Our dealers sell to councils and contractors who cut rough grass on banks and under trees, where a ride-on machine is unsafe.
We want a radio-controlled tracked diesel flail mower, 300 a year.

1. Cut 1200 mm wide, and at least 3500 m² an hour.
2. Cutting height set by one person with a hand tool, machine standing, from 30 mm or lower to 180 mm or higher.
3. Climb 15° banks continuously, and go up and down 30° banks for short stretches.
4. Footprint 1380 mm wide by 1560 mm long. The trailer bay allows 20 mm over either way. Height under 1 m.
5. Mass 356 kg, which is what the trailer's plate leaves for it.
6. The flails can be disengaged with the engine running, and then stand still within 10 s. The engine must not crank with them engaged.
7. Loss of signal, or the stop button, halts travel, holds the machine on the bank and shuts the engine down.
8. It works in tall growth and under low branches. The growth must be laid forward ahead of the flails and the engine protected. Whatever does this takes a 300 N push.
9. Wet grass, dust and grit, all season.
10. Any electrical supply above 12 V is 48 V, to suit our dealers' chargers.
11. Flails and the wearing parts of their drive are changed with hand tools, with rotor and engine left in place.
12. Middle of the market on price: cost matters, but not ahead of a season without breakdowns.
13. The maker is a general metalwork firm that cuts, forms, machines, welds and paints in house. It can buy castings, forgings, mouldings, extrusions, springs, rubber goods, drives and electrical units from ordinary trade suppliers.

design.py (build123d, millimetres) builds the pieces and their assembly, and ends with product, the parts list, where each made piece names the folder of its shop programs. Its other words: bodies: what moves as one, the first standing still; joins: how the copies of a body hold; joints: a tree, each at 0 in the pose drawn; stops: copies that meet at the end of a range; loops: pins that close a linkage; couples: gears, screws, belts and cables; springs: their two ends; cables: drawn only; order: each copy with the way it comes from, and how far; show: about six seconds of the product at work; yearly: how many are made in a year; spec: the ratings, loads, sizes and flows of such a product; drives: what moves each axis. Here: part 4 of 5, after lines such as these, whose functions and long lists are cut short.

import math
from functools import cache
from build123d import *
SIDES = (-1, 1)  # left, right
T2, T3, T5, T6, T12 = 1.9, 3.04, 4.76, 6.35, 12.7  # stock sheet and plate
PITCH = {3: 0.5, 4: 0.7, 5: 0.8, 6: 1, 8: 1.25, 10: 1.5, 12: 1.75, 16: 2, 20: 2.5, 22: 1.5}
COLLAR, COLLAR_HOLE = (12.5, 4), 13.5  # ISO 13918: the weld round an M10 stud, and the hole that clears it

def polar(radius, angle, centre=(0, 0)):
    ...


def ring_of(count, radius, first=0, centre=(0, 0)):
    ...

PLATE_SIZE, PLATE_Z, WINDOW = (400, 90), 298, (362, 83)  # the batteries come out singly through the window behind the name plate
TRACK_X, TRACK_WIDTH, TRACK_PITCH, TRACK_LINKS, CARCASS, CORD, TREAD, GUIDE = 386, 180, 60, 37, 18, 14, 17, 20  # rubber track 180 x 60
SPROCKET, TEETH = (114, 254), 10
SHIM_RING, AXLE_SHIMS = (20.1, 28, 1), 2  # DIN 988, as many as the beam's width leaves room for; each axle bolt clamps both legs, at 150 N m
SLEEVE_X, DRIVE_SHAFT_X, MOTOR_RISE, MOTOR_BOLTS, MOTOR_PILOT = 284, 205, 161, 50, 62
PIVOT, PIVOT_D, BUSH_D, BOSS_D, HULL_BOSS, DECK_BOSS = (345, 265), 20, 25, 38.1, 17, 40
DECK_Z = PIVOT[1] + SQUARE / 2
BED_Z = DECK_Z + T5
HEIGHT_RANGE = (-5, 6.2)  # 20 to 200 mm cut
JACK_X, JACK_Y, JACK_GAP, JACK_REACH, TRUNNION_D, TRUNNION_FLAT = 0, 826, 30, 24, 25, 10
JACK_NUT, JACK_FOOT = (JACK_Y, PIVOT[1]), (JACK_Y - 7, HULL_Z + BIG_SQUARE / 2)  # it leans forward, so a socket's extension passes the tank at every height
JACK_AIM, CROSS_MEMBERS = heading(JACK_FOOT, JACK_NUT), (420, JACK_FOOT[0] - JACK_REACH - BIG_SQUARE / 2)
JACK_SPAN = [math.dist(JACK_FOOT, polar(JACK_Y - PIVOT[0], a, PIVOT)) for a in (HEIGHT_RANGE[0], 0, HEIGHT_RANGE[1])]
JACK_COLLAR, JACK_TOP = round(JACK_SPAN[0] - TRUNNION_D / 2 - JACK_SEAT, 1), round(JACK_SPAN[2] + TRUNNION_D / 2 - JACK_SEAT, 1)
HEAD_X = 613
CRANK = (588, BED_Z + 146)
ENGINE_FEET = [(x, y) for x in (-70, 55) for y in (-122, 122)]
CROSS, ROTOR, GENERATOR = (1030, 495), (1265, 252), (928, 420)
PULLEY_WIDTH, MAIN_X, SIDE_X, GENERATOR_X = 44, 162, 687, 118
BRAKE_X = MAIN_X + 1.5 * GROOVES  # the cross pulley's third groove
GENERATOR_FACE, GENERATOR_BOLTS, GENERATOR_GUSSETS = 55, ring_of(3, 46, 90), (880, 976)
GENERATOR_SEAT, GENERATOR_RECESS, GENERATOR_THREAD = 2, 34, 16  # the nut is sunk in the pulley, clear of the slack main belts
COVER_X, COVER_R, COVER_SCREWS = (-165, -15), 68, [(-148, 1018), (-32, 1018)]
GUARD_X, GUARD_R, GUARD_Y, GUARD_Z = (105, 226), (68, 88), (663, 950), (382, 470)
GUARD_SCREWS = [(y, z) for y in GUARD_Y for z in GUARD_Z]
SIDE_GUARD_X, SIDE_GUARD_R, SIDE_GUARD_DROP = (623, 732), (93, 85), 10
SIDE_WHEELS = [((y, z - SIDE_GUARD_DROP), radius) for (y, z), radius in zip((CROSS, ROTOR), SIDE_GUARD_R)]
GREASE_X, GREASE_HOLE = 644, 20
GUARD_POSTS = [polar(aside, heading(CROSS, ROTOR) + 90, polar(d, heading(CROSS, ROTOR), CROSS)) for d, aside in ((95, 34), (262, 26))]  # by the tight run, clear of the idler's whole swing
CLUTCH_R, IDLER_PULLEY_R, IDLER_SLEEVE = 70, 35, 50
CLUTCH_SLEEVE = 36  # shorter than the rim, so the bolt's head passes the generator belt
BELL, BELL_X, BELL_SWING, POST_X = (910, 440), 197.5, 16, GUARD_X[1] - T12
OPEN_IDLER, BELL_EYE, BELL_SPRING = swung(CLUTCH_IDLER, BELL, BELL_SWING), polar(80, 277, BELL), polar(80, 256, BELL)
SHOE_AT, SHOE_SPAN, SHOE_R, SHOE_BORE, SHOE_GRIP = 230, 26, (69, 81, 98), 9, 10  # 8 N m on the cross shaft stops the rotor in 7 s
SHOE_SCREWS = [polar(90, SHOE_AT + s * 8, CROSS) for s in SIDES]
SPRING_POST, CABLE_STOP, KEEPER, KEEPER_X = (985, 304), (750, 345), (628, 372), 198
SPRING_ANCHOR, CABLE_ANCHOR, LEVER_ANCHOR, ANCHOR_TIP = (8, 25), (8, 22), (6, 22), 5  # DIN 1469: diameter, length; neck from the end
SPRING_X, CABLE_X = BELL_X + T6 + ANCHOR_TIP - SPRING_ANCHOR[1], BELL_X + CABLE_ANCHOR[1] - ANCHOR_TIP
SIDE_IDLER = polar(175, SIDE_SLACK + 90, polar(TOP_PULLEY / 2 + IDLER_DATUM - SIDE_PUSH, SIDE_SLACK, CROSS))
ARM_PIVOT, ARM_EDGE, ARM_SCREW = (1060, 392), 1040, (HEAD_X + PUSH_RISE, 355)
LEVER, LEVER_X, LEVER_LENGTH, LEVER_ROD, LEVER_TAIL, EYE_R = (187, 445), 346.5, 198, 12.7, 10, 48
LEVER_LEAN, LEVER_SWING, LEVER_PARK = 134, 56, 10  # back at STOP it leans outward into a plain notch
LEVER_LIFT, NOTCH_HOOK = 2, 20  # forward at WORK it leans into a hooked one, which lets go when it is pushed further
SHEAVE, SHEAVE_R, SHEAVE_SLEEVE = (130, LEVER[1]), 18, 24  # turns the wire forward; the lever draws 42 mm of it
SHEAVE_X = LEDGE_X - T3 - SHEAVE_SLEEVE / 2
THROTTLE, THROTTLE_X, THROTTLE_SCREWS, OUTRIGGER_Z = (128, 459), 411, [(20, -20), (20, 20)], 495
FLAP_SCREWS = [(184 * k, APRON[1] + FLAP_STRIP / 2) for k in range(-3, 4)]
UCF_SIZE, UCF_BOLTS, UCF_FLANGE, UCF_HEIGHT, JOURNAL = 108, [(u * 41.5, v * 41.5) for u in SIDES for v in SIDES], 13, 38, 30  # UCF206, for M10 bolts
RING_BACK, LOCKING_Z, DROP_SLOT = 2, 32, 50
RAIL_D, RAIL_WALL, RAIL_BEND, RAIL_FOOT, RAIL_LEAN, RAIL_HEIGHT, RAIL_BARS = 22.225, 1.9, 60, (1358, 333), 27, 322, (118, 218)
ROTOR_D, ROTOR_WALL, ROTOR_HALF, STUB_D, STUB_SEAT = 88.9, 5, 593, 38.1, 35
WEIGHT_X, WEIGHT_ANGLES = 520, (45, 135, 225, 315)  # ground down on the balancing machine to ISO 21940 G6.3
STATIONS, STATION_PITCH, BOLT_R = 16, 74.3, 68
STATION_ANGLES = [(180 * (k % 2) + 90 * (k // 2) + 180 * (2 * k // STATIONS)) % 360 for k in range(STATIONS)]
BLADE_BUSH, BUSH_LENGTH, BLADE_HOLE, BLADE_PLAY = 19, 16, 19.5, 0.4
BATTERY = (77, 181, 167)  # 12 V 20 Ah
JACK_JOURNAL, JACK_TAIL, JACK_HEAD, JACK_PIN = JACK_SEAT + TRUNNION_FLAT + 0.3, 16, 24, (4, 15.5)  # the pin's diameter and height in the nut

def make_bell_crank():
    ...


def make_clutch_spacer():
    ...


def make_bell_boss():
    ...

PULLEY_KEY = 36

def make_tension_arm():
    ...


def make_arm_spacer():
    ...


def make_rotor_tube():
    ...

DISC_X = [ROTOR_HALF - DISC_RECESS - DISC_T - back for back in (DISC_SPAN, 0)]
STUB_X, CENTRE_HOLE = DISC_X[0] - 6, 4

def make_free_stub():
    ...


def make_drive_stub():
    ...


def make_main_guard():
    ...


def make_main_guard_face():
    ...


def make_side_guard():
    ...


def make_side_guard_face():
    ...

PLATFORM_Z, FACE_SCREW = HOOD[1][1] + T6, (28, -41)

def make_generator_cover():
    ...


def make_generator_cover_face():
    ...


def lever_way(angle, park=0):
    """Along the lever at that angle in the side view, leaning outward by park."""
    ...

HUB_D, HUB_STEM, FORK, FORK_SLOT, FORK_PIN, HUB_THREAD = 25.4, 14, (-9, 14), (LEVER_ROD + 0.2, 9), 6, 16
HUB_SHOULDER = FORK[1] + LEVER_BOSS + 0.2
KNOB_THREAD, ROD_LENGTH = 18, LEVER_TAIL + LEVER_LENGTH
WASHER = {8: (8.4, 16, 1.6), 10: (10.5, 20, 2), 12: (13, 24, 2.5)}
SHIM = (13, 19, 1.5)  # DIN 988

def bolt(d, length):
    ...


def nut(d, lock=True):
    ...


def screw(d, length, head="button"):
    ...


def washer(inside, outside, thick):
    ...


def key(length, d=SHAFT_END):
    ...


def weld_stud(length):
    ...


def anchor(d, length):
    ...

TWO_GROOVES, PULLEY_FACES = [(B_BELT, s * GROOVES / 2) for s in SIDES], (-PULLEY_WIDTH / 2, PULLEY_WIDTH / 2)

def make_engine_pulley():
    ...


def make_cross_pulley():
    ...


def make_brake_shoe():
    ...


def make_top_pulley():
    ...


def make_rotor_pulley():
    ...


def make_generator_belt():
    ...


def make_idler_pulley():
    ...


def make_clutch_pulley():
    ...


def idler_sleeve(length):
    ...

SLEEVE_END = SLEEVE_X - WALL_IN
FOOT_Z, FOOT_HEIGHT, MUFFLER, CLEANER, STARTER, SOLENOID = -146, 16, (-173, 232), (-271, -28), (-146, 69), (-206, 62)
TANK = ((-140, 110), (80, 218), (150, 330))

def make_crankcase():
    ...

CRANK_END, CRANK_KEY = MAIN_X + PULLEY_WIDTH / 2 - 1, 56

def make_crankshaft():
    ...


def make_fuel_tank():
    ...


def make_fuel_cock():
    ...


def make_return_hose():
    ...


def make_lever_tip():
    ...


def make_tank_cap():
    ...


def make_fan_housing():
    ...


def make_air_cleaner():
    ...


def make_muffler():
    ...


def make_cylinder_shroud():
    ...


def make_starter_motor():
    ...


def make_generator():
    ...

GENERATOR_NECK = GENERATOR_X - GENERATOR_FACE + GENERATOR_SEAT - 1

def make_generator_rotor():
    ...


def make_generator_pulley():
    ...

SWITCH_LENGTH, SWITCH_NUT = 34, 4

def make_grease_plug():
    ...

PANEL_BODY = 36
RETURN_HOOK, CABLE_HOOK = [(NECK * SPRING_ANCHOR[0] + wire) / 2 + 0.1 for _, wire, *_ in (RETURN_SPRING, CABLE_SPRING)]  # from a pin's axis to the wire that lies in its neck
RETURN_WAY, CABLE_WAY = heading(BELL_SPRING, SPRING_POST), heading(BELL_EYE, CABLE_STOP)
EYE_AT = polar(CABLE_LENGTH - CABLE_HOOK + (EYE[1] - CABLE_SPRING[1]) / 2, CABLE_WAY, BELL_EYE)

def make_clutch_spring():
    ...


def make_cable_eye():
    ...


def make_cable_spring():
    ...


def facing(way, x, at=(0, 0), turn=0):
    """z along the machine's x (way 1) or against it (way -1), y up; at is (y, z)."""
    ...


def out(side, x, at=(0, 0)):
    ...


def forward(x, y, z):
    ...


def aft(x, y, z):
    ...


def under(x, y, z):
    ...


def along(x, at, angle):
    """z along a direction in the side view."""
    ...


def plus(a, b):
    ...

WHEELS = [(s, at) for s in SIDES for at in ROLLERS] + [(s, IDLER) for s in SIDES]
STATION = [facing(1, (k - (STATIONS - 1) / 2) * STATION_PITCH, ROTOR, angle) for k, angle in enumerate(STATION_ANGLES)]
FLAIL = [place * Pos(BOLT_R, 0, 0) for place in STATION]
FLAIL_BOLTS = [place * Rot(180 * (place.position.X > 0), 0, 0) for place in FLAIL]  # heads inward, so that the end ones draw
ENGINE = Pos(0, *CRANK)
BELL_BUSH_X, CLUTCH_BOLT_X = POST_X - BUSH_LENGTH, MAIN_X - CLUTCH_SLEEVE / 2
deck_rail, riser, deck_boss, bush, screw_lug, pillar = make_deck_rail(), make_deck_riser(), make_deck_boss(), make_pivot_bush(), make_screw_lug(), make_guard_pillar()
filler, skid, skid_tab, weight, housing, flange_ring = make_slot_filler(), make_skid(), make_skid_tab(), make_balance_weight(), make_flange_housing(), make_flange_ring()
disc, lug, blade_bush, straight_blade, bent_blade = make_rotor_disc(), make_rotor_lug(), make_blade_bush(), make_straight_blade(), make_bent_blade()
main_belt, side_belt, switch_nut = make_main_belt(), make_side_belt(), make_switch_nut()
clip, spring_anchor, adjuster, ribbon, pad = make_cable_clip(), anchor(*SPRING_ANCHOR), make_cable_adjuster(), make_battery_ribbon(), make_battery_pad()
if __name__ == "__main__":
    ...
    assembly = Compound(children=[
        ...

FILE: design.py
        facing(1, -ROTOR_HALF, ROTOR) * make_rotor_tube(),  # Rotor tube-1
        out(-1, STUB_X, ROTOR) * make_free_stub(),  # Free stub-1
        out(1, STUB_X, ROTOR) * make_drive_stub(),  # Drive stub-1
        *[out(s, x, ROTOR) * disc for s in SIDES for x in DISC_X],  # Rotor disc
        *[facing(1, s * WEIGHT_X - T12 / 2, ROTOR, angle) * weight for s in SIDES for angle in WEIGHT_ANGLES],  # Balance weight
        *[place * Pos(0, 0, z) * lug for place in STATION for z in (-BUSH_LENGTH / 2 - T6, BUSH_LENGTH / 2)],  # Rotor lug
        *[place * Pos(0, 0, -BUSH_LENGTH / 2) * blade_bush for place in FLAIL],  # Blade bush
        *[place * Pos(0, 0, -T5 / 2) * straight_blade for place in FLAIL],  # Straight blade
        *[place * Rot(turn, 0, 0) * Pos(0, 0, T5 / 2 + BLADE_PLAY) * bent_blade for place in FLAIL for turn in (180, 0)],  # Bent blade
        *[place * Pos(0, 0, BUSH_LENGTH / 2 + T6) * bolt(12, 45) for place in FLAIL_BOLTS],  # Blade bolt
        *[place * under(0, 0, -BUSH_LENGTH / 2 - T6) * nut(12) for place in FLAIL_BOLTS],  # Blade nut

        ENGINE * make_crankcase(),  # Crankcase-1
        facing(1, 0, CRANK) * make_crankshaft(),  # Crankshaft-1
        ENGINE * make_fan_housing(),  # Fan housing-1
        ENGINE * make_fuel_tank(),  # Fuel tank-1
        ENGINE * make_fuel_cock(),  # Fuel cock-1
        ENGINE * make_return_hose(),  # Return hose-1
        ENGINE * make_lever_tip(),  # Decompressor tip-1
        ENGINE * Pos(-24, 164, TANK[2][1]) * make_tank_cap(),  # Tank cap-1
        ENGINE * make_air_cleaner(),  # Air cleaner-1
        ENGINE * make_muffler(),  # Muffler-1
        ENGINE * Pos(0, 0, 132) * make_cylinder_shroud(),  # Cylinder shroud-1
        ENGINE * make_starter_motor(),  # Starter motor-1
        *[Pos(x, CRANK[0] + y, BED_Z + FOOT_HEIGHT) * bolt(10, 35) for x, y in ENGINE_FEET],  # Engine bolt
        *[under(x, CRANK[0] + y, DECK_Z) * washer(*WASHER[10]) for x, y in ENGINE_FEET],  # Engine washer
        *[under(x, CRANK[0] + y, DECK_Z - WASHER[10][2]) * nut(10) for x, y in ENGINE_FEET],  # Engine nut
        facing(1, GENERATOR_FACE, GENERATOR) * make_generator(),  # Generator-1
        facing(1, GENERATOR_FACE, GENERATOR) * make_generator_rotor(),  # Generator rotor-1
        *[facing(1, GENERATOR_FACE + T6, plus(GENERATOR, at)) * washer(*WASHER[8]) for at in GENERATOR_BOLTS],  # Generator washer
        *[facing(1, GENERATOR_FACE + T6 + WASHER[8][2], plus(GENERATOR, at)) * bolt(8, 25) for at in GENERATOR_BOLTS],  # Generator bolt
        facing(1, GENERATOR_X, GENERATOR) * make_generator_pulley(),  # Generator pulley-1
        facing(1, GENERATOR_X + GENERATOR_SEAT, GENERATOR) * nut(12),  # Generator nut-1
        facing(1, COVER_X[0]) * make_generator_cover(),  # Generator cover-1
        facing(1, COVER_X[0] - T2, GENERATOR) * make_generator_cover_face(),  # Generator cover face-1
        facing(-1, COVER_X[0] - T2, plus(GENERATOR, FACE_SCREW)) * screw(5, 10),  # Face screw-1
        facing(1, COVER_X[0], plus(GENERATOR, FACE_SCREW)) * nut(5),  # Face nut-1
        *[Pos(*at, PLATFORM_Z + T2) * bolt(6, 10) for at in COVER_SCREWS],  # Cover screw

        facing(1, MAIN_X, CRANK) * make_engine_pulley(),  # Engine pulley-1
        facing(1, MAIN_X - 16, CRANK) * key(CRANK_KEY),  # Engine key-1
        facing(1, MAIN_X, CROSS) * make_cross_pulley(),  # Cross pulley-1
        facing(1, SIDE_X, CROSS) * make_top_pulley(),  # Top pulley-1
        facing(1, SIDE_X, ROTOR) * make_rotor_pulley(),  # Rotor pulley-1
        *[facing(1, x, at) * key(PULLEY_KEY) for x, at in ((MAIN_X, CROSS), (SIDE_X, CROSS), (SIDE_X, ROTOR))],  # Pulley key
        *[facing(1, MAIN_X + z) * main_belt for _, z in TWO_GROOVES],  # Main belt
        *[facing(1, SIDE_X + z) * side_belt for _, z in TWO_GROOVES],  # Side belt
        facing(1, GENERATOR_X) * make_generator_belt(),  # Generator belt-1
        facing(1, MAIN_X, OPEN_IDLER) * make_clutch_pulley(),  # Clutch pulley-1
        facing(1, CLUTCH_BOLT_X, OPEN_IDLER) * idler_sleeve(CLUTCH_SLEEVE),  # Clutch sleeve-1
        facing(1, CLUTCH_BOLT_X + CLUTCH_SLEEVE, OPEN_IDLER) * make_clutch_spacer(),  # Clutch spacer-1
        facing(-1, CLUTCH_BOLT_X, OPEN_IDLER) * washer(*WASHER[12]),  # Clutch washer-1
        facing(-1, CLUTCH_BOLT_X - WASHER[12][2], OPEN_IDLER) * bolt(12, 80),  # Clutch idler bolt-1
        facing(1, BELL_X + T6, OPEN_IDLER) * nut(12),  # Clutch idler nut-1
        facing(1, BELL_X) * make_bell_crank(),  # Bell crank-1
        facing(1, BELL_X, BELL) * make_bell_boss(),  # Bell boss-1
        facing(1, BELL_BUSH_X, BELL) * blade_bush,  # Bell bush-1
        facing(-1, BELL_BUSH_X, BELL) * washer(*WASHER[12]),  # Bell washer-1
        facing(-1, BELL_BUSH_X - WASHER[12][2], BELL) * bolt(12, 30),  # Bell bolt-1
        facing(1, BRAKE_X, CROSS) * make_brake_shoe(),  # Brake shoe-1
        *[facing(-1, BELL_X - SHOE_GRIP, at) * screw(5, 16, "cap") for at in SHOE_SCREWS],  # Shoe screw
        *[place * spring_anchor for place in (facing(-1, BELL_X + T6, BELL_SPRING), facing(1, SPRING_X + ANCHOR_TIP - SPRING_ANCHOR[1], SPRING_POST))],  # Spring anchor
        facing(1, BELL_X, BELL_EYE) * anchor(*CABLE_ANCHOR),  # Cable anchor-1
        along(SPRING_X, polar(-RETURN_HOOK, RETURN_WAY, BELL_SPRING), RETURN_WAY) * Rot(0, 0, 90) * make_clutch_spring(),  # Clutch spring-1
        along(CABLE_X, polar(-CABLE_HOOK, CABLE_WAY, BELL_EYE), CABLE_WAY) * Rot(0, 0, 90) * make_cable_spring(),  # Cable spring-1
        along(CABLE_X, EYE_AT, CABLE_WAY) * make_cable_eye(),  # Cable eye-1
        facing(1, SIDE_X, SIDE_IDLER) * make_idler_pulley(),  # Idler pulley-1
        facing(1, SIDE_X - IDLER_SLEEVE / 2, SIDE_IDLER) * idler_sleeve(IDLER_SLEEVE),  # Idler sleeve-1
        out(1, HEAD_X, ARM_PIVOT) * weld_stud(30),  # Arm stud-1
        out(1, HEAD_X, ARM_PIVOT) * make_tension_arm(),  # Tension arm-1
        out(1, HEAD_X + T12, ARM_PIVOT) * nut(10),  # Arm nut-1
        out(1, HEAD_X + T12, SIDE_IDLER) * make_arm_spacer(),  # Arm spacer-1
        out(1, SIDE_X + IDLER_SLEEVE / 2, SIDE_IDLER) * washer(*SHIM),  # Side idler washer-1
        out(1, SIDE_X + IDLER_SLEEVE / 2 + SHIM[2], SIDE_IDLER) * bolt(12, 100),  # Side idler bolt-1
        forward(ARM_SCREW[0], ARM_EDGE - 36, ARM_SCREW[1]) * Rot(0, 0, 90) * screw_lug,  # Screw lug-1
        aft(ARM_SCREW[0], ARM_EDGE - 90, ARM_SCREW[1]) * bolt(10, 90),  # Arm screw-1
        aft(ARM_SCREW[0], ARM_EDGE - 36, ARM_SCREW[1]) * nut(10, False),  # Arm locknut-1
        facing(1, GUARD_X[0]) * make_main_guard(),  # Main guard-1
        facing(1, GUARD_X[1]) * make_main_guard_face(),  # Main guard face-1
        *[facing(1, GUARD_X[1] + T2, at) * screw(6, 10) for at in GUARD_SCREWS],  # Guard screw
        *[out(1, HEAD_X, at) * pillar for at in GUARD_POSTS],  # Guard pillar
        facing(1, SIDE_GUARD_X[0]) * make_side_guard(),  # Side guard-1
        facing(1, SIDE_GUARD_X[1]) * make_side_guard_face(),  # Side guard face-1
        Pos(GREASE_X, *polar(SIDE_GUARD_R[0], 90, SIDE_WHEELS[0][0])) * make_grease_plug(),  # Grease plug-1
        *[facing(1, SIDE_GUARD_X[1] + T2, at) * screw(8, 16) for at in GUARD_POSTS],  # Pillar screw
    ])


RED, BLACK, WINE, ZINC, YELLOW_ZINC = "#d5281b paint", "#17191c paint", "#8e1c2a paint", "zinc steel", "#c4ad6a paint"
MILD, STRONG, C45 = "mild steel S235", "structural steel S355", "steel C45"


def made(material, finish, *names, **more):
    return {name: {"folder": name.lower().replace(" ", "_"), "material": material, "finish": finish, **more} for name in names}


def bought(what, *names, **more):
    return {name: {"bought": what, **more} for name in names}


def unit(what, *parts):
    """The parts of one bought unit: (name, material, finish, grams, threads)."""
    return {name: {"bought": what, "material": material, "finish": finish, "grams": grams, **({"threads": threads} if threads else {})} for name, material, finish, grams, *threads in parts}


def thread(d, start, end, male=False, pitch=None):
    return {"male": male, "d": d, "pitch": pitch or PITCH[d], "from": start, "to": end}


def copies(name, *numbers):
    """copies("Pin", 3) is the first three, copies("Pin", 3, 4) the third to the fourth."""
    return [f"{name}-{k}" for k in range(numbers[0] if len(numbers) > 1 else 1, numbers[-1] + 1)]


def one(*names):
    return [f"{name}-1" for name in names]


def joined(how, to, *names):
    return [[name, to, how] for name in names]


def put(names, way=None, travel=60):
    return {"put": [names] if isinstance(names, str) else names, **({"from": way, "travel": travel} if way else {})}


def each(names, way, travel):
    return [put(name, way, travel) for name in names]


def steer(names, *path):
    return {"put": [names] if isinstance(names, str) else names, "path": path}


def group(name, *steps):
    return {"group": name, "steps": list(steps)}


def hinge(name, on, at, x=0, **more):
    return {"name": name, "type": "hinge", "on": on, "moves": name, "at": [x, *at], "axis": RIGHT, **more}


RIGHT, LEFT, FRONT, REAR, UP, DOWN = [1, 0, 0], [-1, 0, 0], [0, 1, 0], [0, -1, 0], [0, 0, 1], [0, 0, -1]
HANDS = ((1, "left", LEFT, RIGHT), (2, "right", RIGHT, LEFT))  # copy number, side, outward, inward
RAIL_UP, RAIL_BACK = [0, *polar(1, 90 - RAIL_LEAN)], [0, *polar(1, 180 - RAIL_LEAN)]
JACK_UP, JACK_DOWN = [0, *polar(1, JACK_AIM)], [0, *polar(-1, JACK_AIM)]
LEVER_UP, LEVER_ACROSS, LEVER_IN = list(lever_way(LEVER_LEAN, LEVER_PARK)), [0, *polar(1, LEVER_LEAN - 90)], list(lever_way(LEVER_LEAN, LEVER_PARK - 90))
WHEEL_NAMES = copies("Roller", 6) + copies("Idler", 2)
BLADES = [(f"Bent blade-{2 * k + 1}", f"Straight blade-{k + 1}", f"Bent blade-{2 * k + 2}") for k in range(STATIONS)]
ENGINE_PARTS = one("Crankcase", "Fan housing", "Fuel tank", "Fuel cock", "Return hose", "Decompressor tip", "Tank cap", "Air cleaner", "Muffler", "Cylinder shroud", "Starter motor")
PANEL = one("Charging socket", "Battery display", "Stop switch", "Key switch")
PANEL_THREAD = thread(22, [0, 0, 0], [0, 0, -PANEL_BODY], True)

PATCH = " with locking patch"  # pre-applied thread locker, DIN 267-28

pieces = {
    **made(MILD, RED, "Left wall", "Right wall", "Ledge", "Box back", "Box front", "Hull boss", "Jack lug", "Left beam", "Right beam", "Gusset", "Tension lug", "Battery fence",
           "Battery shelf", "Battery hold", "Battery clamp", "Fork cheek", "Fork bridge", "Lid", "Lid cheek", "Lever bracket", "Lever boss", "Throttle bracket", "Cable tab", "Deck boss", "Engine bed",
           "Generator bracket", "Guard post", "Bell post", "Keeper post", "Cable stop", "Spring post", "Hood", "Left end plate", "Right end plate", "Platform",
           "Shaft bracket", "Rail socket", "Skid", "Skid tab", "Tube flange", "Loose flange", "Shaft tube", "Tension arm", "Screw lug", "Guard pillar"),
    "Bracket gusset": {"folder": "gusset", "material": MILD, "finish": RED},
    "Push lug": {"folder": "screw_lug", "material": MILD, "finish": RED},
    **made(STRONG, RED, "Cross member", "Deck tube", "Deck rail", "Deck riser", "Jack beam", "Back tube"),
    **made(MILD, BLACK, "Cage hoop", "Cage bar", "Cage foot", "Hatch frame", "Hatch pan", "Name plate", "Slot filler", "Generator cover",
           "Generator cover face", "Main guard", "Main guard face", "Side guard", "Side guard face", "Flap strip", "Rear strip", "Balance weight"),
    **made("rubber", "black rubber", "Front flap", "Rear flap"),
    **made(MILD, ZINC, "Tray", "Inner spacer", "Middle spacer", "Outer spacer", "Arm spacer", "Clutch spacer", "Bell crank", "Bell boss", "Battery stop"),
    **made(C45, ZINC, "Lever rod", threads=[thread(10, [0, 0, ROD_LENGTH], [0, 0, ROD_LENGTH - 15], True)]),
    **made(C45, "blackened steel", "Lever hub", threads=[thread(10, [0, 0, HUB_SHOULDER + HUB_THREAD], [0, 0, HUB_SHOULDER + 3], True)]),
    **made(STRONG, BLACK, "Rail hoop", "Rail bar", "Rotor tube", "Rotor disc", "Rotor lug", "Free stub", "Drive stub"),
    **made("cast iron", BLACK, "Roller", "Idler"),
    **made(C45, BLACK, "Sprocket"),
    **made(C45, "blackened steel", "Straight blade", "Bent blade"),
    **made(C45, "blackened steel", "Sprocket hub", "Drive shaft", "Cross shaft", "Pivot pin", "Jack foot", "Blade bush"),
    "Bell bush": {"folder": "blade_bush", "material": C45, "finish": "blackened steel"},
    **made(C45, "blackened steel", "Jack screw", threads=[thread(16, [0, 0, JACK_COLLAR + 4], [0, 0, JACK_TOP + JACK_HEAD], True), thread(10, [0, 0, -JACK_JOURNAL - 3], [0, 0, -JACK_JOURNAL - JACK_TAIL], True)]),
    **made("phosphor bronze", "bronze", "Jack nut", threads=[thread(16, [0, -TRUNNION_D / 2, 0], [0, TRUNNION_D / 2, 0])]),
    **made("spring steel", "blackened steel", "Clutch spring", "Cable spring"),
    **made("FR4", "green", "Relay board"),
    **made(MILD, RED, "Bearing stand", "Stand brace"),
    **made(MILD, BLACK, "Bearing carrier"),

    **unit("diesel engine 195F, 15 hp at 3600 rpm, air-cooled, with slotted fan cover in place of the pull starter, 12 V starter, charging coil and stop solenoid",
           ("Crankcase", "cast iron and aluminium", "aluminium", 37000), ("Crankshaft", "steel", "steel", 1100, thread(10, [0, 0, CRANK_END], [0, 0, CRANK_END - 28])),
           ("Fan housing", "steel", WINE, 2800), ("Fuel tank", "steel", WINE, 1800), ("Tank cap", "PA6", "black plastic", 60),
           ("Fuel cock", "zinc", ZINC, 90), ("Return hose", "rubber", "black rubber", 15), ("Decompressor tip", "PVC", "#d8262a plastic", 2),
           ("Air cleaner", "steel", BLACK, 1400), ("Muffler", "steel", BLACK, 2600), ("Cylinder shroud", "steel", BLACK, 280), ("Starter motor", "steel", "#2c2e31 paint", 3000)),
    **unit("brushless geared motor 48 V 800 W, 3000 rpm, 32:1, hollow shaft 35 for 4 kN overhung, with Hall sensors and spring-applied brake",
           ("Gear case", "aluminium", BLACK, 5400, *[thread(10, [x, y, 0], [x, y, -22]) for x, y in ring_of(4, MOTOR_BOLTS, 45)]), ("Track motor", "aluminium", "aluminium", 4200),
           ("Motor cowl", "PP", "black plastic", 1300), ("Output sleeve", "steel", "steel", 620)),
    **unit("permanent-magnet generator 48 V 2500 W, three-phase", ("Generator", "aluminium", "aluminium", 6500, *[thread(8, [x, y, 0], [x, y, -18]) for x, y in GENERATOR_BOLTS]),
           ("Generator rotor", "steel", "steel", 175, thread(12, [0, 0, GENERATOR_NECK], [0, 0, GENERATOR_NECK + GENERATOR_THREAD], True))),
    **unit("rubber track 180 x 60 x 37 with steel cords and cores", ("Track", "rubber", "black rubber", 13800)),
    **unit("flange bearing UCF206, sealed, with grease nipple", ("Flange housing", "cast iron", "#26392c paint", 820),
           ("Flange ring", "steel", "steel", 280, thread(6, [0, 22, LOCKING_Z], [0, JOURNAL / 2, LOCKING_Z]))),
    **unit("pressed end cap 62 for UCF206", ("Bearing cap", "steel", BLACK, 45)),
    **unit("flat belt idler 70 x 42 with sealed ball bearings", ("Idler pulley", "steel", "#2c2e31 paint", 400), ("Idler sleeve", "steel", "steel", 80)),
    **unit("pressed flat belt idler 140 x 42 with sealed ball bearings", ("Clutch pulley", "steel", BLACK, 850), ("Clutch sleeve", "steel", "steel", 56)),
    **unit("wire-rope sheave 40 with sealed ball bearing, bore 8", ("Sheave", "steel", ZINC, 55), ("Sheave sleeve", "steel", "steel", 19)),
    **unit("moulded brake shoe for a B groove", ("Brake shoe", "bakelite", "#4a4038 plastic", 30)),
    **unit("V-belt pulley 108, two B grooves and one A, bore 25", ("Engine pulley", "cast iron", "cast iron", 3000)),
    **unit("V-belt pulley 150, three B grooves, bore 25", ("Cross pulley", "cast iron", "#5c3532 paint", 4300)),
    **unit("V-belt pulley 140, two B grooves, bore 25", ("Top pulley", "cast iron", "cast iron", 2800)),
    **unit("V-belt pulley 105, two B grooves, bore 25", ("Rotor pulley", "cast iron", "cast iron", 1800)),
    **unit("V-belt pulley 70, one A groove, bore 15 with a flat, recessed for its nut", ("Generator pulley", "steel", ZINC, 405)),
    **unit("wrapped aramid mower V-belt 5L 1330", ("Main belt", "rubber", "black rubber", 230)),
    **unit("wrapped aramid mower V-belt 5L 1075", ("Side belt", "rubber", "black rubber", 190)),
    **unit("cogged V-belt AX 960", ("Generator belt", "rubber", "black rubber", 100)),
    **unit("sealed lead-acid battery 12 V 20 Ah", ("Traction battery", "ABS", "#22252a plastic", 6200)),
    **unit("self-adhesive EPDM sponge strip 25 x 9", ("Battery pad", "foam", "black rubber", 3)),
    **unit("polyester webbing 100 x 1.2 with a sewn eye", ("Battery ribbon", "fabric", "black plastic", 35)),
    **unit("sealed lead-acid starter battery 12 V 20 Ah", ("Starter battery", "ABS", "#22252a plastic", 6200)),
    **unit("brushless motor controller 48 V 60 A with radio pulse input and brake output", ("Motor controller", "aluminium", "aluminium", 750)),
    **unit("rectifier-regulator 48 V 50 A with shunt input, charging current limited to 6 A", ("Regulator", "aluminium", "aluminium", 850)),
    **unit("radio receiver 2.4 GHz, 7 channels, 5 V, with failsafe", ("Receiver", "ABS", "black plastic", 20)),
    **unit("contactor 48 V 100 A, coil 12 V", ("Contactor", "PA6", "black plastic", 320)),
    **unit("two-way fuse holder with fuses of 60 A and 15 A, 58 V", ("Fuse", "PA6", "black plastic", 90)),
    **unit("battery shunt 100 A 75 mV in a cover", ("Battery shunt", "PA6", "black plastic", 90)),
    **unit("circuit breaker and isolator 100 A 58 V", ("Main breaker", "PA6", "black plastic", 150)),
    **unit("sealed relay 12 V 40 A with 30 A fuse", ("Start relay", "PA6", "black plastic", 55)),
    **unit("inductive proximity switch M12x1, two-wire, 12 V 200 mA", ("Clutch switch", "brass", "nickel", 25, thread(12, [0, 0, 0], [0, 0, SWITCH_LENGTH], True, 1))),
    **unit("thin nut M12x1", ("Switch nut", "brass", "nickel", 4, thread(12, [0, 0, 0], [0, 0, SWITCH_NUT], pitch=1))),
    **unit("fan 92 x 25, 12 V 6 W, 100 m3/h", ("Fan", "PBT-GF30", "black plastic", 110)),
    **unit("fan filter 92", ("Fan filter", "PP", "black plastic", 25)),
    **unit("blade fuse 10 A in a sealed holder", ("Blade fuse", "PA6", "black plastic", 20)),
    **unit("charging socket 48 V 10 A, 22 mm, with cap", ("Charging socket", "PA6", "black plastic", 40, PANEL_THREAD)),
    **unit("battery display 48 V, 22 mm", ("Battery display", "ABS", "black plastic", 25, PANEL_THREAD)),
    **unit("emergency stop switch 22 mm, 10 A, latching, normally closed", ("Stop switch", "PA6", "#d8262a plastic", 50, PANEL_THREAD)),
    **unit("key switch 22 mm, 12 V 20 A, off and on", ("Key switch", "zinc", "black plastic", 70, PANEL_THREAD)),
    **unit("panel nut M22x1.5", ("Panel nut", "PA6", "black plastic", 3, thread(22, [0, 0, 0], [0, 0, 5]))),
    **unit("antenna 2.4 GHz with magnet foot", ("Antenna", "ABS", "black plastic", 90)),
    **unit("self-adhesive aluminium warning plate 140 x 80, BACK DOWN STEEP BANKS", ("Slope plate", "aluminium", "#f0c020 paint", 30)),
    **unit("radio transmitter 2.4 GHz, 7 channels, cordless", ("Transmitter", "ABS", "white plastic", 520), ("Transmitter stick", "ABS", "black plastic", 20), ("Transmitter screen", "glass", "#7d8a80 plastic", 10)),
    **unit("throttle control with friction pivot", ("Throttle body", "PA6", "black plastic", 60), ("Throttle lever", "PA6", "black plastic", 20)),
    **unit("taper knob M10", ("Lever knob", "bakelite", "black plastic", 35, thread(10, [0, 0, 0], [0, 0, 16]))),
    **unit("blanking plug 20", ("Grease plug", "rubber", "black rubber", 3)),
    **unit("cable clamp, P-clip 14", ("Cable clip", "PA6", "black plastic", 2.5)),
    **unit("grommet 50", ("Grommet", "rubber", "black rubber", 10)),
    **unit("nylon spacer 3.2 x 6 x 8", ("Board spacer", "PA6", "white plastic", 0.2)),
    **unit("flanged sintered bronze bush 20 x 25 x 28", ("Pivot bush", "bronze", "bronze", 38)),
    **unit("retaining ring DIN 471 25", ("Retaining ring", "spring steel", "blackened steel", 2)),
    **unit("retaining ring DIN 471 50", ("Hub circlip", "spring steel", "blackened steel", 10)),
    **unit("washer DIN 440 M10", ("Shaft washer", "steel", YELLOW_ZINC, 19)),
    **unit("washer DIN 440 M12", ("Drive washer", "steel", YELLOW_ZINC, 43)),
    **unit("shim washer DIN 988 20x28x1", ("Pivot shim", "steel", "steel", 2.4), ("Axle shim", "steel", "steel", 2.4)),
    **unit("washer DIN 440 M8", ("Pivot washer", "steel", ZINC, 13)),
    **unit("parallel key DIN 6885 10x8x56", ("Sleeve key", "steel", "steel", 34)),
    **unit("parallel key DIN 6885 8x7x36", ("Hub key", "steel", "steel", 15), ("Pulley key", "steel", "steel", 15)),
    **unit("parallel key DIN 6885 8x7x56", ("Engine key", "steel", "steel", 24)),
    **unit("grooved anchor pin with neck DIN 1469 8x25", ("Spring anchor", "steel", ZINC, 9)),
    **unit("grooved pin with neck DIN 1469 8x22", ("Cable anchor", "steel", ZINC, 8)),
    **unit("grooved pin with neck DIN 1469 6x22", ("Lever anchor", "steel", ZINC, 4.5)),
    **unit("coiled spring pin ISO 8750 6x24", ("Lever pin", "spring steel", "blackened steel", 4)),
    **unit("coiled spring pin ISO 8750 4x22", ("Jack pin", "spring steel", "blackened steel", 1.7)),
    **unit("castle nut DIN 935 M16", ("Jack head", "steel", ZINC, 36, thread(16, [0, 0, 0], [0, 0, 13]))),
    **unit("shim washer DIN 988 13x19x1.5", ("Side idler washer", "steel", "steel", 1.8)),
    **unit("swaged eye for 2.5 wire rope", ("Cable eye", "stainless steel 304", "steel", 9)),
    **unit("Bowden cable adjuster M8x30", ("Cable adjuster", "brass", "brass", 14, thread(8, [0, 0, 0], [0, 0, -30], True))),
    **unit("weld stud ISO 13918 PD M10x25", ("Weld stud", "mild steel", "steel", 16, thread(10, [0, 0, 25], [0, 0, COLLAR[1]], True))),
    **unit("weld stud ISO 13918 PD M10x30", ("Arm stud", "mild steel", "steel", 19, thread(10, [0, 0, 30], [0, 0, COLLAR[1]], True))),
    **unit("weld nut M8, 13 across flats", ("Socket nut", "mild steel", RED, 6, thread(8, [0, 0, 0], [0, 0, 6.8]))),
    **unit("hexagon bolt ISO 4014 M20x200, grade 8.8", ("Axle bolt", "steel", YELLOW_ZINC, 540, thread(20, [0, 0, -200], [0, 0, -148], True))),
    **unit("sealed ball bearing 6204-2RS, 20 x 47 x 14", ("Bearing inner ring", "steel", "steel", 34), ("Bearing outer ring", "steel", "steel", 76)),
    **unit("sealed self-aligning ball bearing 2210-2RS, 50 x 90 x 23", ("Hub bearing inner ring", "steel", "steel", 190), ("Hub bearing outer ring", "steel", "steel", 390)),
    **bought("ROD M12x270", "Tension rod"),
    **bought("ISO4026 M6x6" + PATCH, "Locking screw"),
    **bought("ISO4017 M6x10" + PATCH, "Cover screw"),
    **bought("ISO4017 M6x12" + PATCH, "Clamp bolt"),
    **bought("ISO4017 M8x16" + PATCH, "Pivot bolt"),
    **bought("ISO4017 M8x16", "Ear bolt"),
    **bought("ISO4017 M8x20", "Bracket bolt"),
    **bought("ISO4017 M8x40", "Sheave bolt"),
    **bought("ISO4017 M8x25", "Socket screw"),
    **bought("ISO4017 M8x25" + PATCH, "Generator bolt"),
    **bought("ISO4017 M10x25", "Cage bolt", finish=YELLOW_ZINC),
    **bought("ISO4017 M10x25" + PATCH, "Gearmotor bolt", "Sprocket bolt", "Shaft bolt", finish=YELLOW_ZINC),
    **bought("ISO4017 M10x35", "Engine bolt", "Housing bolt"),
    **bought("ISO4017 M10x40", "Tube bolt"),
    **bought("ISO4017 M10x70" + PATCH, "Belt keeper"),
    **bought("ISO4017 M10x90", "Arm screw", "Push screw"),
    **bought("ISO4017 M12x30" + PATCH, "Bell bolt"),
    **bought("ISO4017 M12x30" + PATCH, "Drive bolt", finish=YELLOW_ZINC),
    **bought("ISO4017 M12x45 grade 10.9", "Blade bolt"),
    **bought("ISO4017 M12x80", "Clutch idler bolt"),
    **bought("ISO4017 M12x100" + PATCH, "Side idler bolt"),
    **bought("ISO4762 M6x10" + PATCH, "Hatch screw", finish="blackened steel"),
    **bought("ISO4762 M6x12", "Lid stop", finish="blackened steel"),
    **bought("ISO4762 M5x16" + PATCH, "Shoe screw"),
    **bought("ISO4762 M8x25 grade 10.9" + PATCH, "Carrier screw", finish="blackened steel"),
    **bought("CLINCH M4", "Plate nut"),
    **bought("CLINCH M5", "Lid nut"),
    **bought("CLINCH M6", "Hatch nut", "Clamp nut"),
    **bought("ISO7380 M4x8" + PATCH, "Plate screw"),
    **bought("ISO7380 M4x6" + PATCH, "Stop screw"),
    **bought("ISO7380 M5x10", "Face screw"),
    **bought("ISO7380 M5x16" + PATCH, "Lid peg"),
    **bought("ISO7380 M5x8" + PATCH, "Lid screw"),
    **bought("ISO7380 M6x10" + PATCH, "Guard screw"),
    **bought("ISO7380 M6x16", "Hold screw"),
    **bought("ISO7380 M6x20", "Flap screw", "Rear screw"),
    **bought("ISO7380 M8x16" + PATCH, "Pillar screw", finish="blackened steel"),
    **bought("ISO7045 M3x16" + PATCH, "Board screw"),
    **bought("ISO7045 M4x6" + PATCH, "Clip screw"),
    **bought("ISO7045 M4x12", "Ear screw", "Fuse screw", "Relay screw"),
    **bought("ISO7045 M4x40", "Fan screw"),
    **bought("ISO7045 M5x14", "Controller screw", "Regulator screw", "Tray screw", "Throttle screw"),
    **bought("ISO10511 M4", "Ear nut", "Fuse nut", "Relay nut", "Fan nut"),
    **bought("ISO7040 M5", "Controller nut", "Regulator nut", "Tray nut", "Throttle nut", "Face nut"),
    **bought("ISO7040 M6", "Hold nut", "Stop nut", "Flap nut", "Rear nut"),
    **bought("ISO7040 M8", "Bracket nut", "Sheave nut", "Ear locknut"),
    **bought("ISO7040 M10", "Cage nut", "Lever nut", "Jack locknut", "Skid nut", "Engine nut", "Arm nut", "Tube nut", "Housing nut"),
    **bought("ISO7040 M12", "Blade nut", "Generator nut", "Clutch idler nut"),
    **bought("ISO7040 M20", "Axle nut"),
    **bought("ISO4032 M8", "Adjuster nut", "Socket locknut"),
    **bought("ISO4032 M10", "Arm locknut", "Push locknut"),
    **bought("ISO4032 M12", "Tension nut"),
    **bought("ISO7089 M8", "Bracket washer", "Generator washer"),
    **bought("ISO7089 M10", "Cage washer", "Lever washer", "Jack washer", "Engine washer", "Skid washer"),
    **bought("ISO7089 M12", "Thrust washer", "Bell washer", "Clutch washer"),
}

bodies = {
    "hull": [],
    "deck": [*ENGINE_PARTS, *one("Deck tube", "Jack beam", "Engine bed", "Generator bracket", "Bell post", "Cable stop", "Spring post", "Hood", "Left end plate", "Right end plate", "Back tube",
                                 "Platform", "Shaft bracket", "Rail hoop", "Hatch frame", "Hatch pan", "Bearing cap", "Shaft tube", "Generator", "Generator cover", "Generator cover face",
                                 "Generator belt", "Bell bush", "Bell washer", "Bell bolt", "Tension arm", "Arm nut", "Arm spacer", "Side idler washer", "Side idler bolt", "Screw lug",
                                 "Arm screw", "Arm locknut", "Main guard", "Main guard face", "Side guard", "Side guard face", "Grease plug", "Clutch spring", "Arm stud",
                                 "Keeper post", "Belt keeper", "Guard post", "Clutch switch", "Front flap", "Flap strip", "Rear flap", "Rear strip", "Tube flange", "Loose flange", "Ear bolt", "Ear locknut",
                                 "Face screw", "Face nut", "Idler sleeve"),
             *[copy for name, count in (("Deck boss", 2), ("Deck rail", 2), ("Deck riser", 2), ("Rail socket", 2), ("Socket nut", 4), ("Socket screw", 4), ("Rail bar", 2),
                                        ("Hatch screw", 8), ("Hatch nut", 8), ("Skid", 2), ("Skid tab", 6), ("Weld stud", 6), ("Skid nut", 6), ("Flange housing", 4), ("Tube bolt", 8), ("Tube nut", 8),
                                        ("Housing bolt", 8), ("Housing nut", 8), ("Slot filler", 2), ("Engine bolt", 4), ("Engine nut", 4), ("Generator bolt", 3),
                                        ("Cover screw", 2), ("Main belt", 2), ("Side belt", 2), ("Guard screw", 4), ("Guard pillar", 2), ("Pillar screw", 2), ("Pivot bush", 2),
                                        ("Cable clip", 3), ("Clip screw", 3), ("Bracket gusset", 2), ("Socket locknut", 4), ("Engine washer", 4), ("Generator washer", 3),
                                        ("Switch nut", 2), ("Flap screw", len(FLAP_SCREWS)), ("Flap nut", len(FLAP_SCREWS)), ("Rear screw", len(FLAP_SCREWS)), ("Rear nut", len(FLAP_SCREWS)), ("Skid washer", 6), ("Push lug", 2), ("Push locknut", 2), ("Push screw", 2))
               for copy in copies(name, count)],
             "Jack lug-3", "Jack lug-4", "Spring anchor-2", "Cable adjuster-2", "Adjuster nut-2"],
    **{f"{side} sprocket": [f"{name}-{n}" for name in ("Output sleeve", "Drive shaft", "Sleeve key", "Hub key", "Sprocket hub", "Hub bearing inner ring", "Hub circlip", "Sprocket")]
       + copies("Sprocket bolt", 4 * n - 3, 4 * n) + copies("Drive washer", 2 * n - 1, 2 * n) + copies("Drive bolt", 2 * n - 1, 2 * n) for n, side, *_ in HANDS},
    **{name.lower(): [name, *copies("Bearing outer ring", 2 * k + 1, 2 * k + 2)] for k, name in enumerate(WHEEL_NAMES)},
    "crank": one("Crankshaft", "Engine pulley", "Engine key", "Shaft washer", "Shaft bolt"),
    "generator": one("Generator rotor", "Generator pulley", "Generator nut"),
    "cross shaft": [*one("Cross shaft", "Cross pulley", "Top pulley"), *copies("Flange ring", 2), *copies("Locking screw", 2), *copies("Pulley key", 2),
                    *copies("Shaft washer", 2, 3), *copies("Shaft bolt", 2, 3)],
    "rotor": [*one("Rotor tube", "Free stub", "Drive stub", "Rotor pulley"), *copies("Flange ring", 3, 4), *copies("Locking screw", 3, 4), "Pulley key-3", "Shaft washer-4", "Shaft bolt-4",
              *copies("Rotor disc", 4), *copies("Balance weight", 2 * len(WEIGHT_ANGLES)), *copies("Rotor lug", 2 * STATIONS), *copies("Blade bush", STATIONS), *copies("Blade bolt", STATIONS), *copies("Blade nut", STATIONS)],
    **{blade.lower(): [blade] for three in BLADES for blade in three},
    "clutch lever": one("Lever hub", "Lever washer", "Lever nut", "Lever pin"),
    "lever lean": one("Lever rod", "Lever knob", "Lever anchor"),
    "sheave": ["Sheave-1"],
    "bell crank": [*one("Bell crank", "Bell boss", "Clutch sleeve", "Clutch spacer", "Clutch washer", "Clutch idler bolt", "Clutch idler nut", "Spring anchor", "Cable anchor", "Cable spring", "Cable eye", "Brake shoe"),
                   *copies("Shoe screw", 2)],
    "clutch idler": ["Clutch pulley-1"],
    "side idler": ["Idler pulley-1"],
    "throttle": ["Throttle lever-1"],
    "jack foot": one("Jack foot", "Retaining ring", "Thrust washer"),
    "jack screw": one("Jack screw", "Jack washer", "Jack locknut", "Jack head", "Jack pin"),
    "jack nut": ["Jack nut-1", "Retaining ring-2"],
}

JACK_TRAVEL = [round(JACK_SPAN[0] - JACK_SPAN[1], 1), round(JACK_SPAN[2] - JACK_SPAN[1], 1)]

# The idlers' forks, the side belts' arm and the slots of engine and generator are set with a spanner and clamped, so they are no joints here
joints = [
    hinge("deck", "hull", PIVOT, range=HEIGHT_RANGE),
    hinge("jack foot", "hull", JACK_FOOT, JACK_X, range=[-4, 4]),
    {"name": "jack screw", "type": "hinge", "on": "jack foot", "moves": "jack screw", "at": [JACK_X, *JACK_FOOT], "axis": JACK_DOWN, "range": [360 * mm / PITCH[16] for mm in JACK_TRAVEL]},
    {"name": "jack nut", "type": "slide", "on": "jack foot", "moves": "jack nut", "at": [JACK_X, *JACK_NUT], "axis": JACK_UP, "range": JACK_TRAVEL},
    *[hinge(f"{side} sprocket", "hull", SPROCKET, way[0] * TRACK_X) for _, side, way, _ in HANDS],
    *[hinge(name.lower(), "hull", at, s * TRACK_X) for name, (s, at) in zip(WHEEL_NAMES, WHEELS)],
    hinge("crank", "deck", CRANK),
    hinge("generator", "deck", GENERATOR, GENERATOR_X),
    hinge("cross shaft", "deck", CROSS, MAIN_X),
    hinge("rotor", "deck", ROTOR),
    *[hinge(blade.lower(), "rotor", (place.position.Y, place.position.Z), place.position.X, slack=True) for place, three in zip(FLAIL, BLADES) for blade in three],
    hinge("clutch lever", "hull", LEVER, LEVER_X, range=[-LEVER_SWING - LEVER_LIFT, 0], after={"lever lean": -LEVER_PARK}, holds_by=["Lever rod-1", "Lever bracket-1"]),
    {**hinge("lever lean", "clutch lever", LEVER, LEVER_X, range=[-LEVER_PARK, 0], holds_by=["Lever rod-1", "Lever bracket-1"]), "axis": LEVER_ACROSS},
    hinge("sheave", "hull", SHEAVE, SHEAVE_X),
    hinge("bell crank", "deck", BELL, BELL_X, range=[-BELL_SWING, 0]),
    hinge("clutch idler", "bell crank", OPEN_IDLER, MAIN_X),  # the belts turn it only while it presses on them, so it has no couple
    hinge("side idler", "deck", SIDE_IDLER, SIDE_X),
    hinge("throttle", "hull", THROTTLE, THROTTLE_X + 20, range=[-50, 0], holds_by=["Throttle lever-1", "Throttle body-1"]),  # its cable works the governor inside the engine
]

couples = [
    {"follows": "jack nut", "drive": "jack screw", "ratio": PITCH[16] / 360, "between": ["Jack nut-1", "Jack screw-1"]},
    *[{"follows": name.lower(), "drive": f"{HANDS[s > 0][1]} sprocket", "between": [name, f"Sprocket-{1 + (s > 0)}"], "belt": f"Track-{1 + (s > 0)}"} for name, (s, _) in zip(WHEEL_NAMES, WHEELS)],
    {"follows": "generator", "drive": "crank", "between": ["Generator pulley-1", "Engine pulley-1"], "belt": "Generator belt-1"},
    {"follows": "cross shaft", "drive": "crank", "between": ["Cross pulley-1", "Engine pulley-1"], "belt": "Main belt-1"},  # only with the clutch closed; at STOP the belts slip and the brake holds
    {"follows": "rotor", "drive": "cross shaft", "between": ["Rotor pulley-1", "Top pulley-1"], "belt": "Side belt-1"},
    {"follows": "side idler", "drive": "cross shaft", "between": ["Idler pulley-1", "Top pulley-1"], "belt": "Side belt-1", "crossed": True},
    {"follows": "bell crank", "drive": "clutch lever", "ratio": BELL_SWING / (LEVER_SWING + LEVER_LIFT), "cable": True},  # the belts are tight at about half of the swing, and the rest stretches the cable spring
]

# Seams are MAG fillet welds; the studs are drawn-arc welded.
joins = [
    *[join for n, side, *_ in HANDS for wall, beam, plate in [(f"{side.title()} wall-1", f"{side.title()} beam-1", f"{side.title()} end plate-1")] for join in (
        *joined("weld", wall, "Box back-1", "Box front-1", *copies("Cross member", 2), f"Ledge-{n}", f"Hull boss-{n}", beam, f"Gusset-{n}", f"Stand brace-{n}"),
        *joined("weld", beam, f"Gusset-{n}", f"Stand brace-{n}", *copies("Tension lug", 2 * n - 1, 2 * n)),
        *joined("weld", f"Bearing stand-{n}", beam, f"Stand brace-{n}"),  # under the carrier the foot is welded on its inner side only
        *joined("press", f"Sprocket hub-{n}", f"Hub bearing inner ring-{n}"), *joined("snap", f"Sprocket hub-{n}", f"Hub circlip-{n}"),
        *joined("weld", f"Fork bridge-{n}", f"Tension rod-{n}", *copies("Fork cheek", 2 * n - 1, 2 * n)),
        *joined("weld", f"Cage hoop-{n}", *copies("Cage bar", 2), *copies("Cage foot", 2 * n - 1, 2 * n)),
        *joined("weld", f"Deck rail-{n}", "Deck tube-1", "Engine bed-1", "Hood-1", f"Deck riser-{n}"),
        *joined("weld", plate, "Hood-1", "Back tube-1", f"Rail socket-{n}", *copies("Weld stud", 3 * n - 2, 3 * n)),
        *joined("weld", f"Rail socket-{n}", *copies("Socket nut", 2 * n - 1, 2 * n)),
        *joined("weld", f"Skid-{n}", *copies("Skid tab", 3 * n - 2, 3 * n)),
        *joined("press", f"Deck boss-{n}", f"Pivot bush-{n}"))],
    *joined("weld", "Box back-1", "Box front-1", "Battery fence-1"),
    *joined("weld", "Box front-1", "Battery shelf-1"),
    *joined("weld", "Cross member-2", *copies("Jack lug", 2)),
    *joined("weld", "Lid-1", *copies("Lid cheek", 2)),
    *joined("weld", "Lever bracket-1", *one("Lever boss", "Cable tab", "Throttle bracket")),
    *joined("weld", "Deck tube-1", *copies("Deck boss", 2)),
    *joined("weld", "Jack beam-1", *copies("Deck rail", 2), *copies("Jack lug", 3, 4)),
    *joined("weld", "Engine bed-1", *one("Generator bracket", "Bell post", "Keeper post", "Cable stop", "Spring post"), "Guard post-1", *copies("Bracket gusset", 2), *copies("Push lug", 2)),
    *joined("weld", "Back tube-1", *one("Hood", "Platform", "Shaft bracket"), *copies("Deck riser", 2)),
    *joined("weld", "Generator bracket-1", *copies("Bracket gusset", 2)),
    *joined("weld", "Hood-1", "Shaft bracket-1"),
    *joined("press", "Box back-1", *copies("Plate nut", 4), *copies("Lid nut", 2)),
    *joined("press", "Box front-1", *copies("Clamp nut", 2)),
    *joined("press", "Lid-1", *copies("Lid nut", 3, 4)),
    *joined("glue", "Battery fence-1", *copies("Battery pad", 6)),
    *joined("glue", "Lid-1", "Slope plate-1"),
    *joined("press", "Hood-1", *copies("Hatch nut", 8)),
    *joined("weld", "Right end plate-1", "Arm stud-1", "Screw lug-1", *copies("Guard pillar", 2)),
    *joined("weld", "Rail hoop-1", *copies("Rail bar", 2)),
    *joined("weld", "Hatch frame-1", "Hatch pan-1"),
    *joined("weld", "Shaft tube-1", "Tube flange-1"),
    *joined("weld", "Free stub-1", *copies("Rotor disc", 2)), *joined("weld", "Drive stub-1", *copies("Rotor disc", 3, 4)),
    *joined("weld", "Rotor tube-1", "Rotor disc-2", "Rotor disc-4", *copies("Rotor lug", 2 * STATIONS), *copies("Balance weight", 2 * len(WEIGHT_ANGLES))),
    *joined("weld", "Bell crank-1", "Bell boss-1"),
    *[[f"{name}-1", f"{name} face-1", "weld"] for name in ("Generator cover", "Main guard", "Side guard")],
    *[join for k, name in enumerate(WHEEL_NAMES) for join in joined("press", name, *copies("Bearing outer ring", 2 * k + 1, 2 * k + 2))],
    ["Bearing cap-1", "Flange housing-4", "press"],
    ["Lever pin-1", "Lever hub-1", "press"], ["Spring anchor-1", "Bell crank-1", "press"], ["Spring anchor-2", "Spring post-1", "press"],
    ["Cable anchor-1", "Bell crank-1", "press"], ["Lever anchor-1", "Lever rod-1", "press"], ["Jack pin-1", "Jack screw-1", "press"],
    ["Retaining ring-1", "Jack foot-1", "snap"], ["Retaining ring-2", "Jack nut-1", "snap"], ["Grommet-1", "Box front-1", "snap"], ["Grommet-2", "Tray-1", "snap"],
    ["Grommet-3", "Box front-1", "snap"], ["Grease plug-1", "Side guard-1", "snap"],
    ["Antenna-1", "Lid-1", "magnet"], ["Transmitter-1", "Lid-1", "rests"],
]


def axle_steps(k, outward, inward):
    """Shims fill what room is left between the beam's legs, and the bolt clamps them."""
    return [*each(copies("Axle shim", AXLE_SHIMS * k + 1, AXLE_SHIMS * (k + 1)), DOWN, 80), put(f"Axle bolt-{k + 1}", outward, 200), put(f"Axle nut-{k + 1}", inward, 35)]


def wheel_steps(k):
    """Bearings and spacer go into the wheel; it is held up into the beam and bolted."""
    name, outward, inward = WHEEL_NAMES[k], *HANDS[WHEELS[k][0] > 0][2:]
    bearing = lambda n: [f"Bearing inner ring-{n}", f"Bearing outer ring-{n}"]
    return [group(name, put(name), put(bearing(2 * k + 1), LEFT, 20), put(f"Middle spacer-{k + 1}", RIGHT, 80), put(bearing(2 * k + 2), RIGHT, 20)),
            put(f"@{name}", DOWN, 190), put(f"Inner spacer-{k + 1}", DOWN, 80), put(f"Outer spacer-{k + 1}", DOWN, 80), *axle_steps(k, outward, inward)]


def idler_steps(n, outward, inward):
    """Idler, spacers and fork slide into the beam's slot together."""
    k, name = 5 + n, f"Idler-{n}"
    bearing = lambda m: [f"Bearing inner ring-{m}", f"Bearing outer ring-{m}"]
    return [group(f"fork {n}", put(f"Fork bridge-{n}"), put(f"Fork cheek-{2 * n - 1}", LEFT, 20), put(f"Fork cheek-{2 * n}", RIGHT, 20), put(f"Tension rod-{n}", REAR, 20)),
            group(name, put(name), put(bearing(2 * k + 1), LEFT, 20), put(f"Middle spacer-{k + 1}", RIGHT, 80), put(bearing(2 * k + 2), RIGHT, 20), put(f"@fork {n}", REAR, 130),
                  put(f"Inner spacer-{k + 1}", inward, 30), put(f"Outer spacer-{k + 1}", outward, 30)),
            put(f"Tension nut-{2 * n - 1}", UP, 40), put(f"@{name}", FRONT, 440), put(f"Tension nut-{2 * n}", REAR, 35), *axle_steps(k, outward, inward)]


def flail_steps(k):
    radial, (outward, inward) = [0, *polar(1, STATION_ANGLES[k])], HANDS[2 * k // STATIONS][2:]
    return [group(f"flail {k + 1}", put(f"Blade bush-{k + 1}"), put(BLADES[k][1], RIGHT, 20), put(BLADES[k][0], LEFT, 20), put(BLADES[k][2], RIGHT, 20)),
            put(f"@flail {k + 1}", radial, 60), put(f"Blade bolt-{k + 1}", inward, 50), put(f"Blade nut-{k + 1}", outward, 20)]


def shaft_end(n, way):
    return [put(f"Shaft washer-{n}", way, 10), put(f"Shaft bolt-{n}", way, 30)]


def both(name, travel, per_side=1, inside=False):
    """The left copies from the left and the right ones from the right, or each from between the walls."""
    return [put(copies(name, per_side * (n - 1) + 1, per_side * n), inward if inside else outward, travel) for n, _, outward, inward in HANDS]


order = [
    # The hull is welded and coated, and its clinch nuts are pressed in
    put("Box back-1"), put("Battery fence-1", UP), put("Box front-1", FRONT), put("Battery shelf-1", FRONT), put("Left wall-1", LEFT), put(copies("Cross member", 2), DOWN), put("Right wall-1", RIGHT),
    put(copies("Jack lug", 2), FRONT), *both("Hull boss", 30, inside=True), put("Left beam-1", LEFT), put("Right beam-1", RIGHT), *both("Gusset", 70), *both("Stand brace", 70), *both("Bearing stand", 30),
    put(copies("Tension lug", 4), UP), *both("Ledge", 30),
    put([*copies("Lid nut", 2), *copies("Plate nut", 4)], FRONT, 15), put(copies("Clamp nut", 2), REAR, 15), put(copies("Lid stop", 2), REAR, 15), put(copies("Stop nut", 2), FRONT, 15),
    put(copies("Battery pad", 6), UP, 100), {"put": copies("Battery ribbon", 2), "in_place": "threaded"},
    # Undercarriage and drives
    *[step for k in range(6) for step in wheel_steps(k)],
    *[step for n, _, outward, inward in HANDS for step in idler_steps(n, outward, inward)],
    steer(copies("Motor controller", 2), [0, -4, 0], [0, 0, 180]), put(copies("Controller screw", 4), REAR, 18), put(copies("Controller nut", 4), FRONT, 15), put(["Grommet-1", "Grommet-3"], FRONT, 20),
    put(one("Regulator", "Blade fuse", "Start relay"), FRONT, 40), put([*copies("Regulator screw", 2), *copies("Fuse screw", 2), *copies("Relay screw", 2)], FRONT, 18),
    *each(copies("Regulator nut", 2) + copies("Fuse nut", 2), REAR, 56), *each(copies("Relay nut", 2), REAR, 20),
    put("Fan-1", REAR, 40), put("Fan filter-1", FRONT, 20), put(copies("Fan screw", 4), FRONT, 45), put(copies("Fan nut", 4), REAR, 30),
    *[step for n, _, outward, inward in HANDS for step in (
        steer([f"{name}-{n}" for name in ("Gear case", "Track motor", "Motor cowl", "Output sleeve")], [(SLEEVE_END + 0.5) * inward[0], 0, 0], [0, 0, 370]),
        put(copies("Gearmotor bolt", 4 * n - 3, 4 * n), outward, 25),
        group(f"drive shaft {n}", put(f"Drive shaft-{n}"), put([f"Sleeve key-{n}", f"Hub key-{n}"], [0, outward[0], 0], 15)),
        put(f"@drive shaft {n}", outward, 100), *[steer(f"{name}-{2 * n - 1}", [110 * inward[0], 0, 0], [0, 0, PLATE_Z - SPROCKET[1]], [0, -150, 0]) for name in ("Drive washer", "Drive bolt")],
        group(f"hub {n}", put(f"Sprocket hub-{n}"), put([f"Hub bearing inner ring-{n}", f"Hub bearing outer ring-{n}"], inward, 35), put(f"Hub circlip-{n}", inward, 10), put(f"Bearing carrier-{n}", inward, 35)),
        put(f"@hub {n}", outward, 65), put(copies("Carrier screw", 4 * n - 3, 4 * n), outward, 30),
        put(f"Sprocket-{n}", outward, 20), put(copies("Sprocket bolt", 4 * n - 3, 4 * n), outward, 30), put(f"Drive washer-{2 * n}", outward, 20), put(f"Drive bolt-{2 * n}", outward, 45))],
    *[steer(name, [0, 0, BATTERY[0]], [0, -200, 0]) for name in copies("Traction battery", 2)], *each(copies("Traction battery", 3, 4), REAR, 200),
    put("Battery hold-1", UP, 220), put(copies("Hold screw", 2), REAR, 20), put(copies("Hold nut", 2), FRONT, 15),
    group("name plate", put("Name plate-1"), put("Battery stop-1", FRONT, 10), put(copies("Stop screw", 2), REAR, 15)), put("@name plate", REAR, 20), put(copies("Plate screw", 4), REAR, 15),
    steer("Starter battery-1", [0, 0, 26], [0, 14, 0], [0, 0, 240]), put("Battery clamp-1", FRONT, 60), put(copies("Clamp bolt", 2), FRONT, 15),
    put("Jack foot-1", RIGHT, 60), put("Retaining ring-1", LEFT, 10), put("Thrust washer-1", JACK_UP, 30),
    # Deck and head
    *[group(f"stub {n}", put(stub), put(f"Rotor disc-{2 * n - 1}", inward, 25), put(f"Rotor disc-{2 * n}", outward, 140)) for stub, (n, _, outward, inward) in zip(one("Free stub", "Drive stub"), HANDS)],
    group("rotor", put("Rotor tube-1"), put("@stub 1", LEFT, 110), put("@stub 2", RIGHT, 110),
          *[put(copies("Rotor lug", 2 * k + 1, 2 * k + 2), [0, *polar(1, angle)], 30) for k, angle in enumerate(STATION_ANGLES)],
          *[put([f"Balance weight-{k}", f"Balance weight-{k + len(WEIGHT_ANGLES)}"], [0, *polar(1, angle)], 30) for k, angle in enumerate(WEIGHT_ANGLES, 1)],
          *[step for k in range(STATIONS) for step in flail_steps(k)]),
    group("shaft tube", put("Shaft tube-1"), put("Tube flange-1", RIGHT, 20), put("Loose flange-1", LEFT, 20)),
    group("bell crank", put("Bell crank-1"), put("Bell boss-1", RIGHT, 25), put("Spring anchor-1", LEFT, 20), put("Cable anchor-1", RIGHT, 20), put("Clutch spacer-1", LEFT, 20),
          put(one("Clutch pulley", "Clutch sleeve"), LEFT, 20), put("Clutch washer-1", LEFT, 10), put("Clutch idler bolt-1", LEFT, 95), put("Clutch idler nut-1", RIGHT, 25), put("Bell bush-1", RIGHT, 25)),
    *[group(f"skid {n}", put(f"Skid-{n}"), put(copies("Skid tab", 3 * n - 2, 3 * n), outward, 60)) for n, _, outward, _ in HANDS],
    group("hatch", put("Hatch frame-1"), put("Hatch pan-1", UP)),
    group("rail", put("Rail hoop-1"), *[{"put": [name], "from": [0, -RAIL_UP[1], -RAIL_UP[2]], "travel": y + 20} for name, y in zip(copies("Rail bar", 2)[::-1], RAIL_BARS[::-1])]),
    *[group(name.lower(), put(f"{name}-1"), put(f"{name} face-1", RIGHT, 20)) for name in ("Main guard", "Side guard")],
    group("generator cover", put("Generator cover-1"), put("Generator cover face-1", LEFT, 20), put("Face screw-1", LEFT, 15), put("Face nut-1", RIGHT, 15)),
    group("deck", put("Hood-1"), put(copies("Hatch nut", 8), DOWN, 20), put("Back tube-1", REAR), put("Left end plate-1", LEFT), put("Right end plate-1", RIGHT), put(one("Platform", "Shaft bracket"), UP),
          put(copies("Deck riser", 2), DOWN), put(copies("Deck rail", 2), DOWN), put("Deck tube-1", REAR), put(copies("Deck boss", 2), REAR), put("Jack beam-1", DOWN),
          put(copies("Jack lug", 3, 4), FRONT), put("Engine bed-1", UP), put([*one("Generator bracket", "Bell post", "Keeper post", "Cable stop", "Spring post", "Guard post"), *copies("Push lug", 2)], UP),
          put(copies("Bracket gusset", 2), UP),
          *both("Rail socket", 30), put(copies("Socket nut", 4), RAIL_BACK, 15), *both("Weld stud", 20, 3), put(["Arm stud-1", "Screw lug-1", *copies("Guard pillar", 2)], RIGHT, 20),
          *both("Pivot bush", 35), put("Spring anchor-2", RIGHT, 12), put("Adjuster nut-2", REAR, 15), put("Cable adjuster-2", REAR, 30),
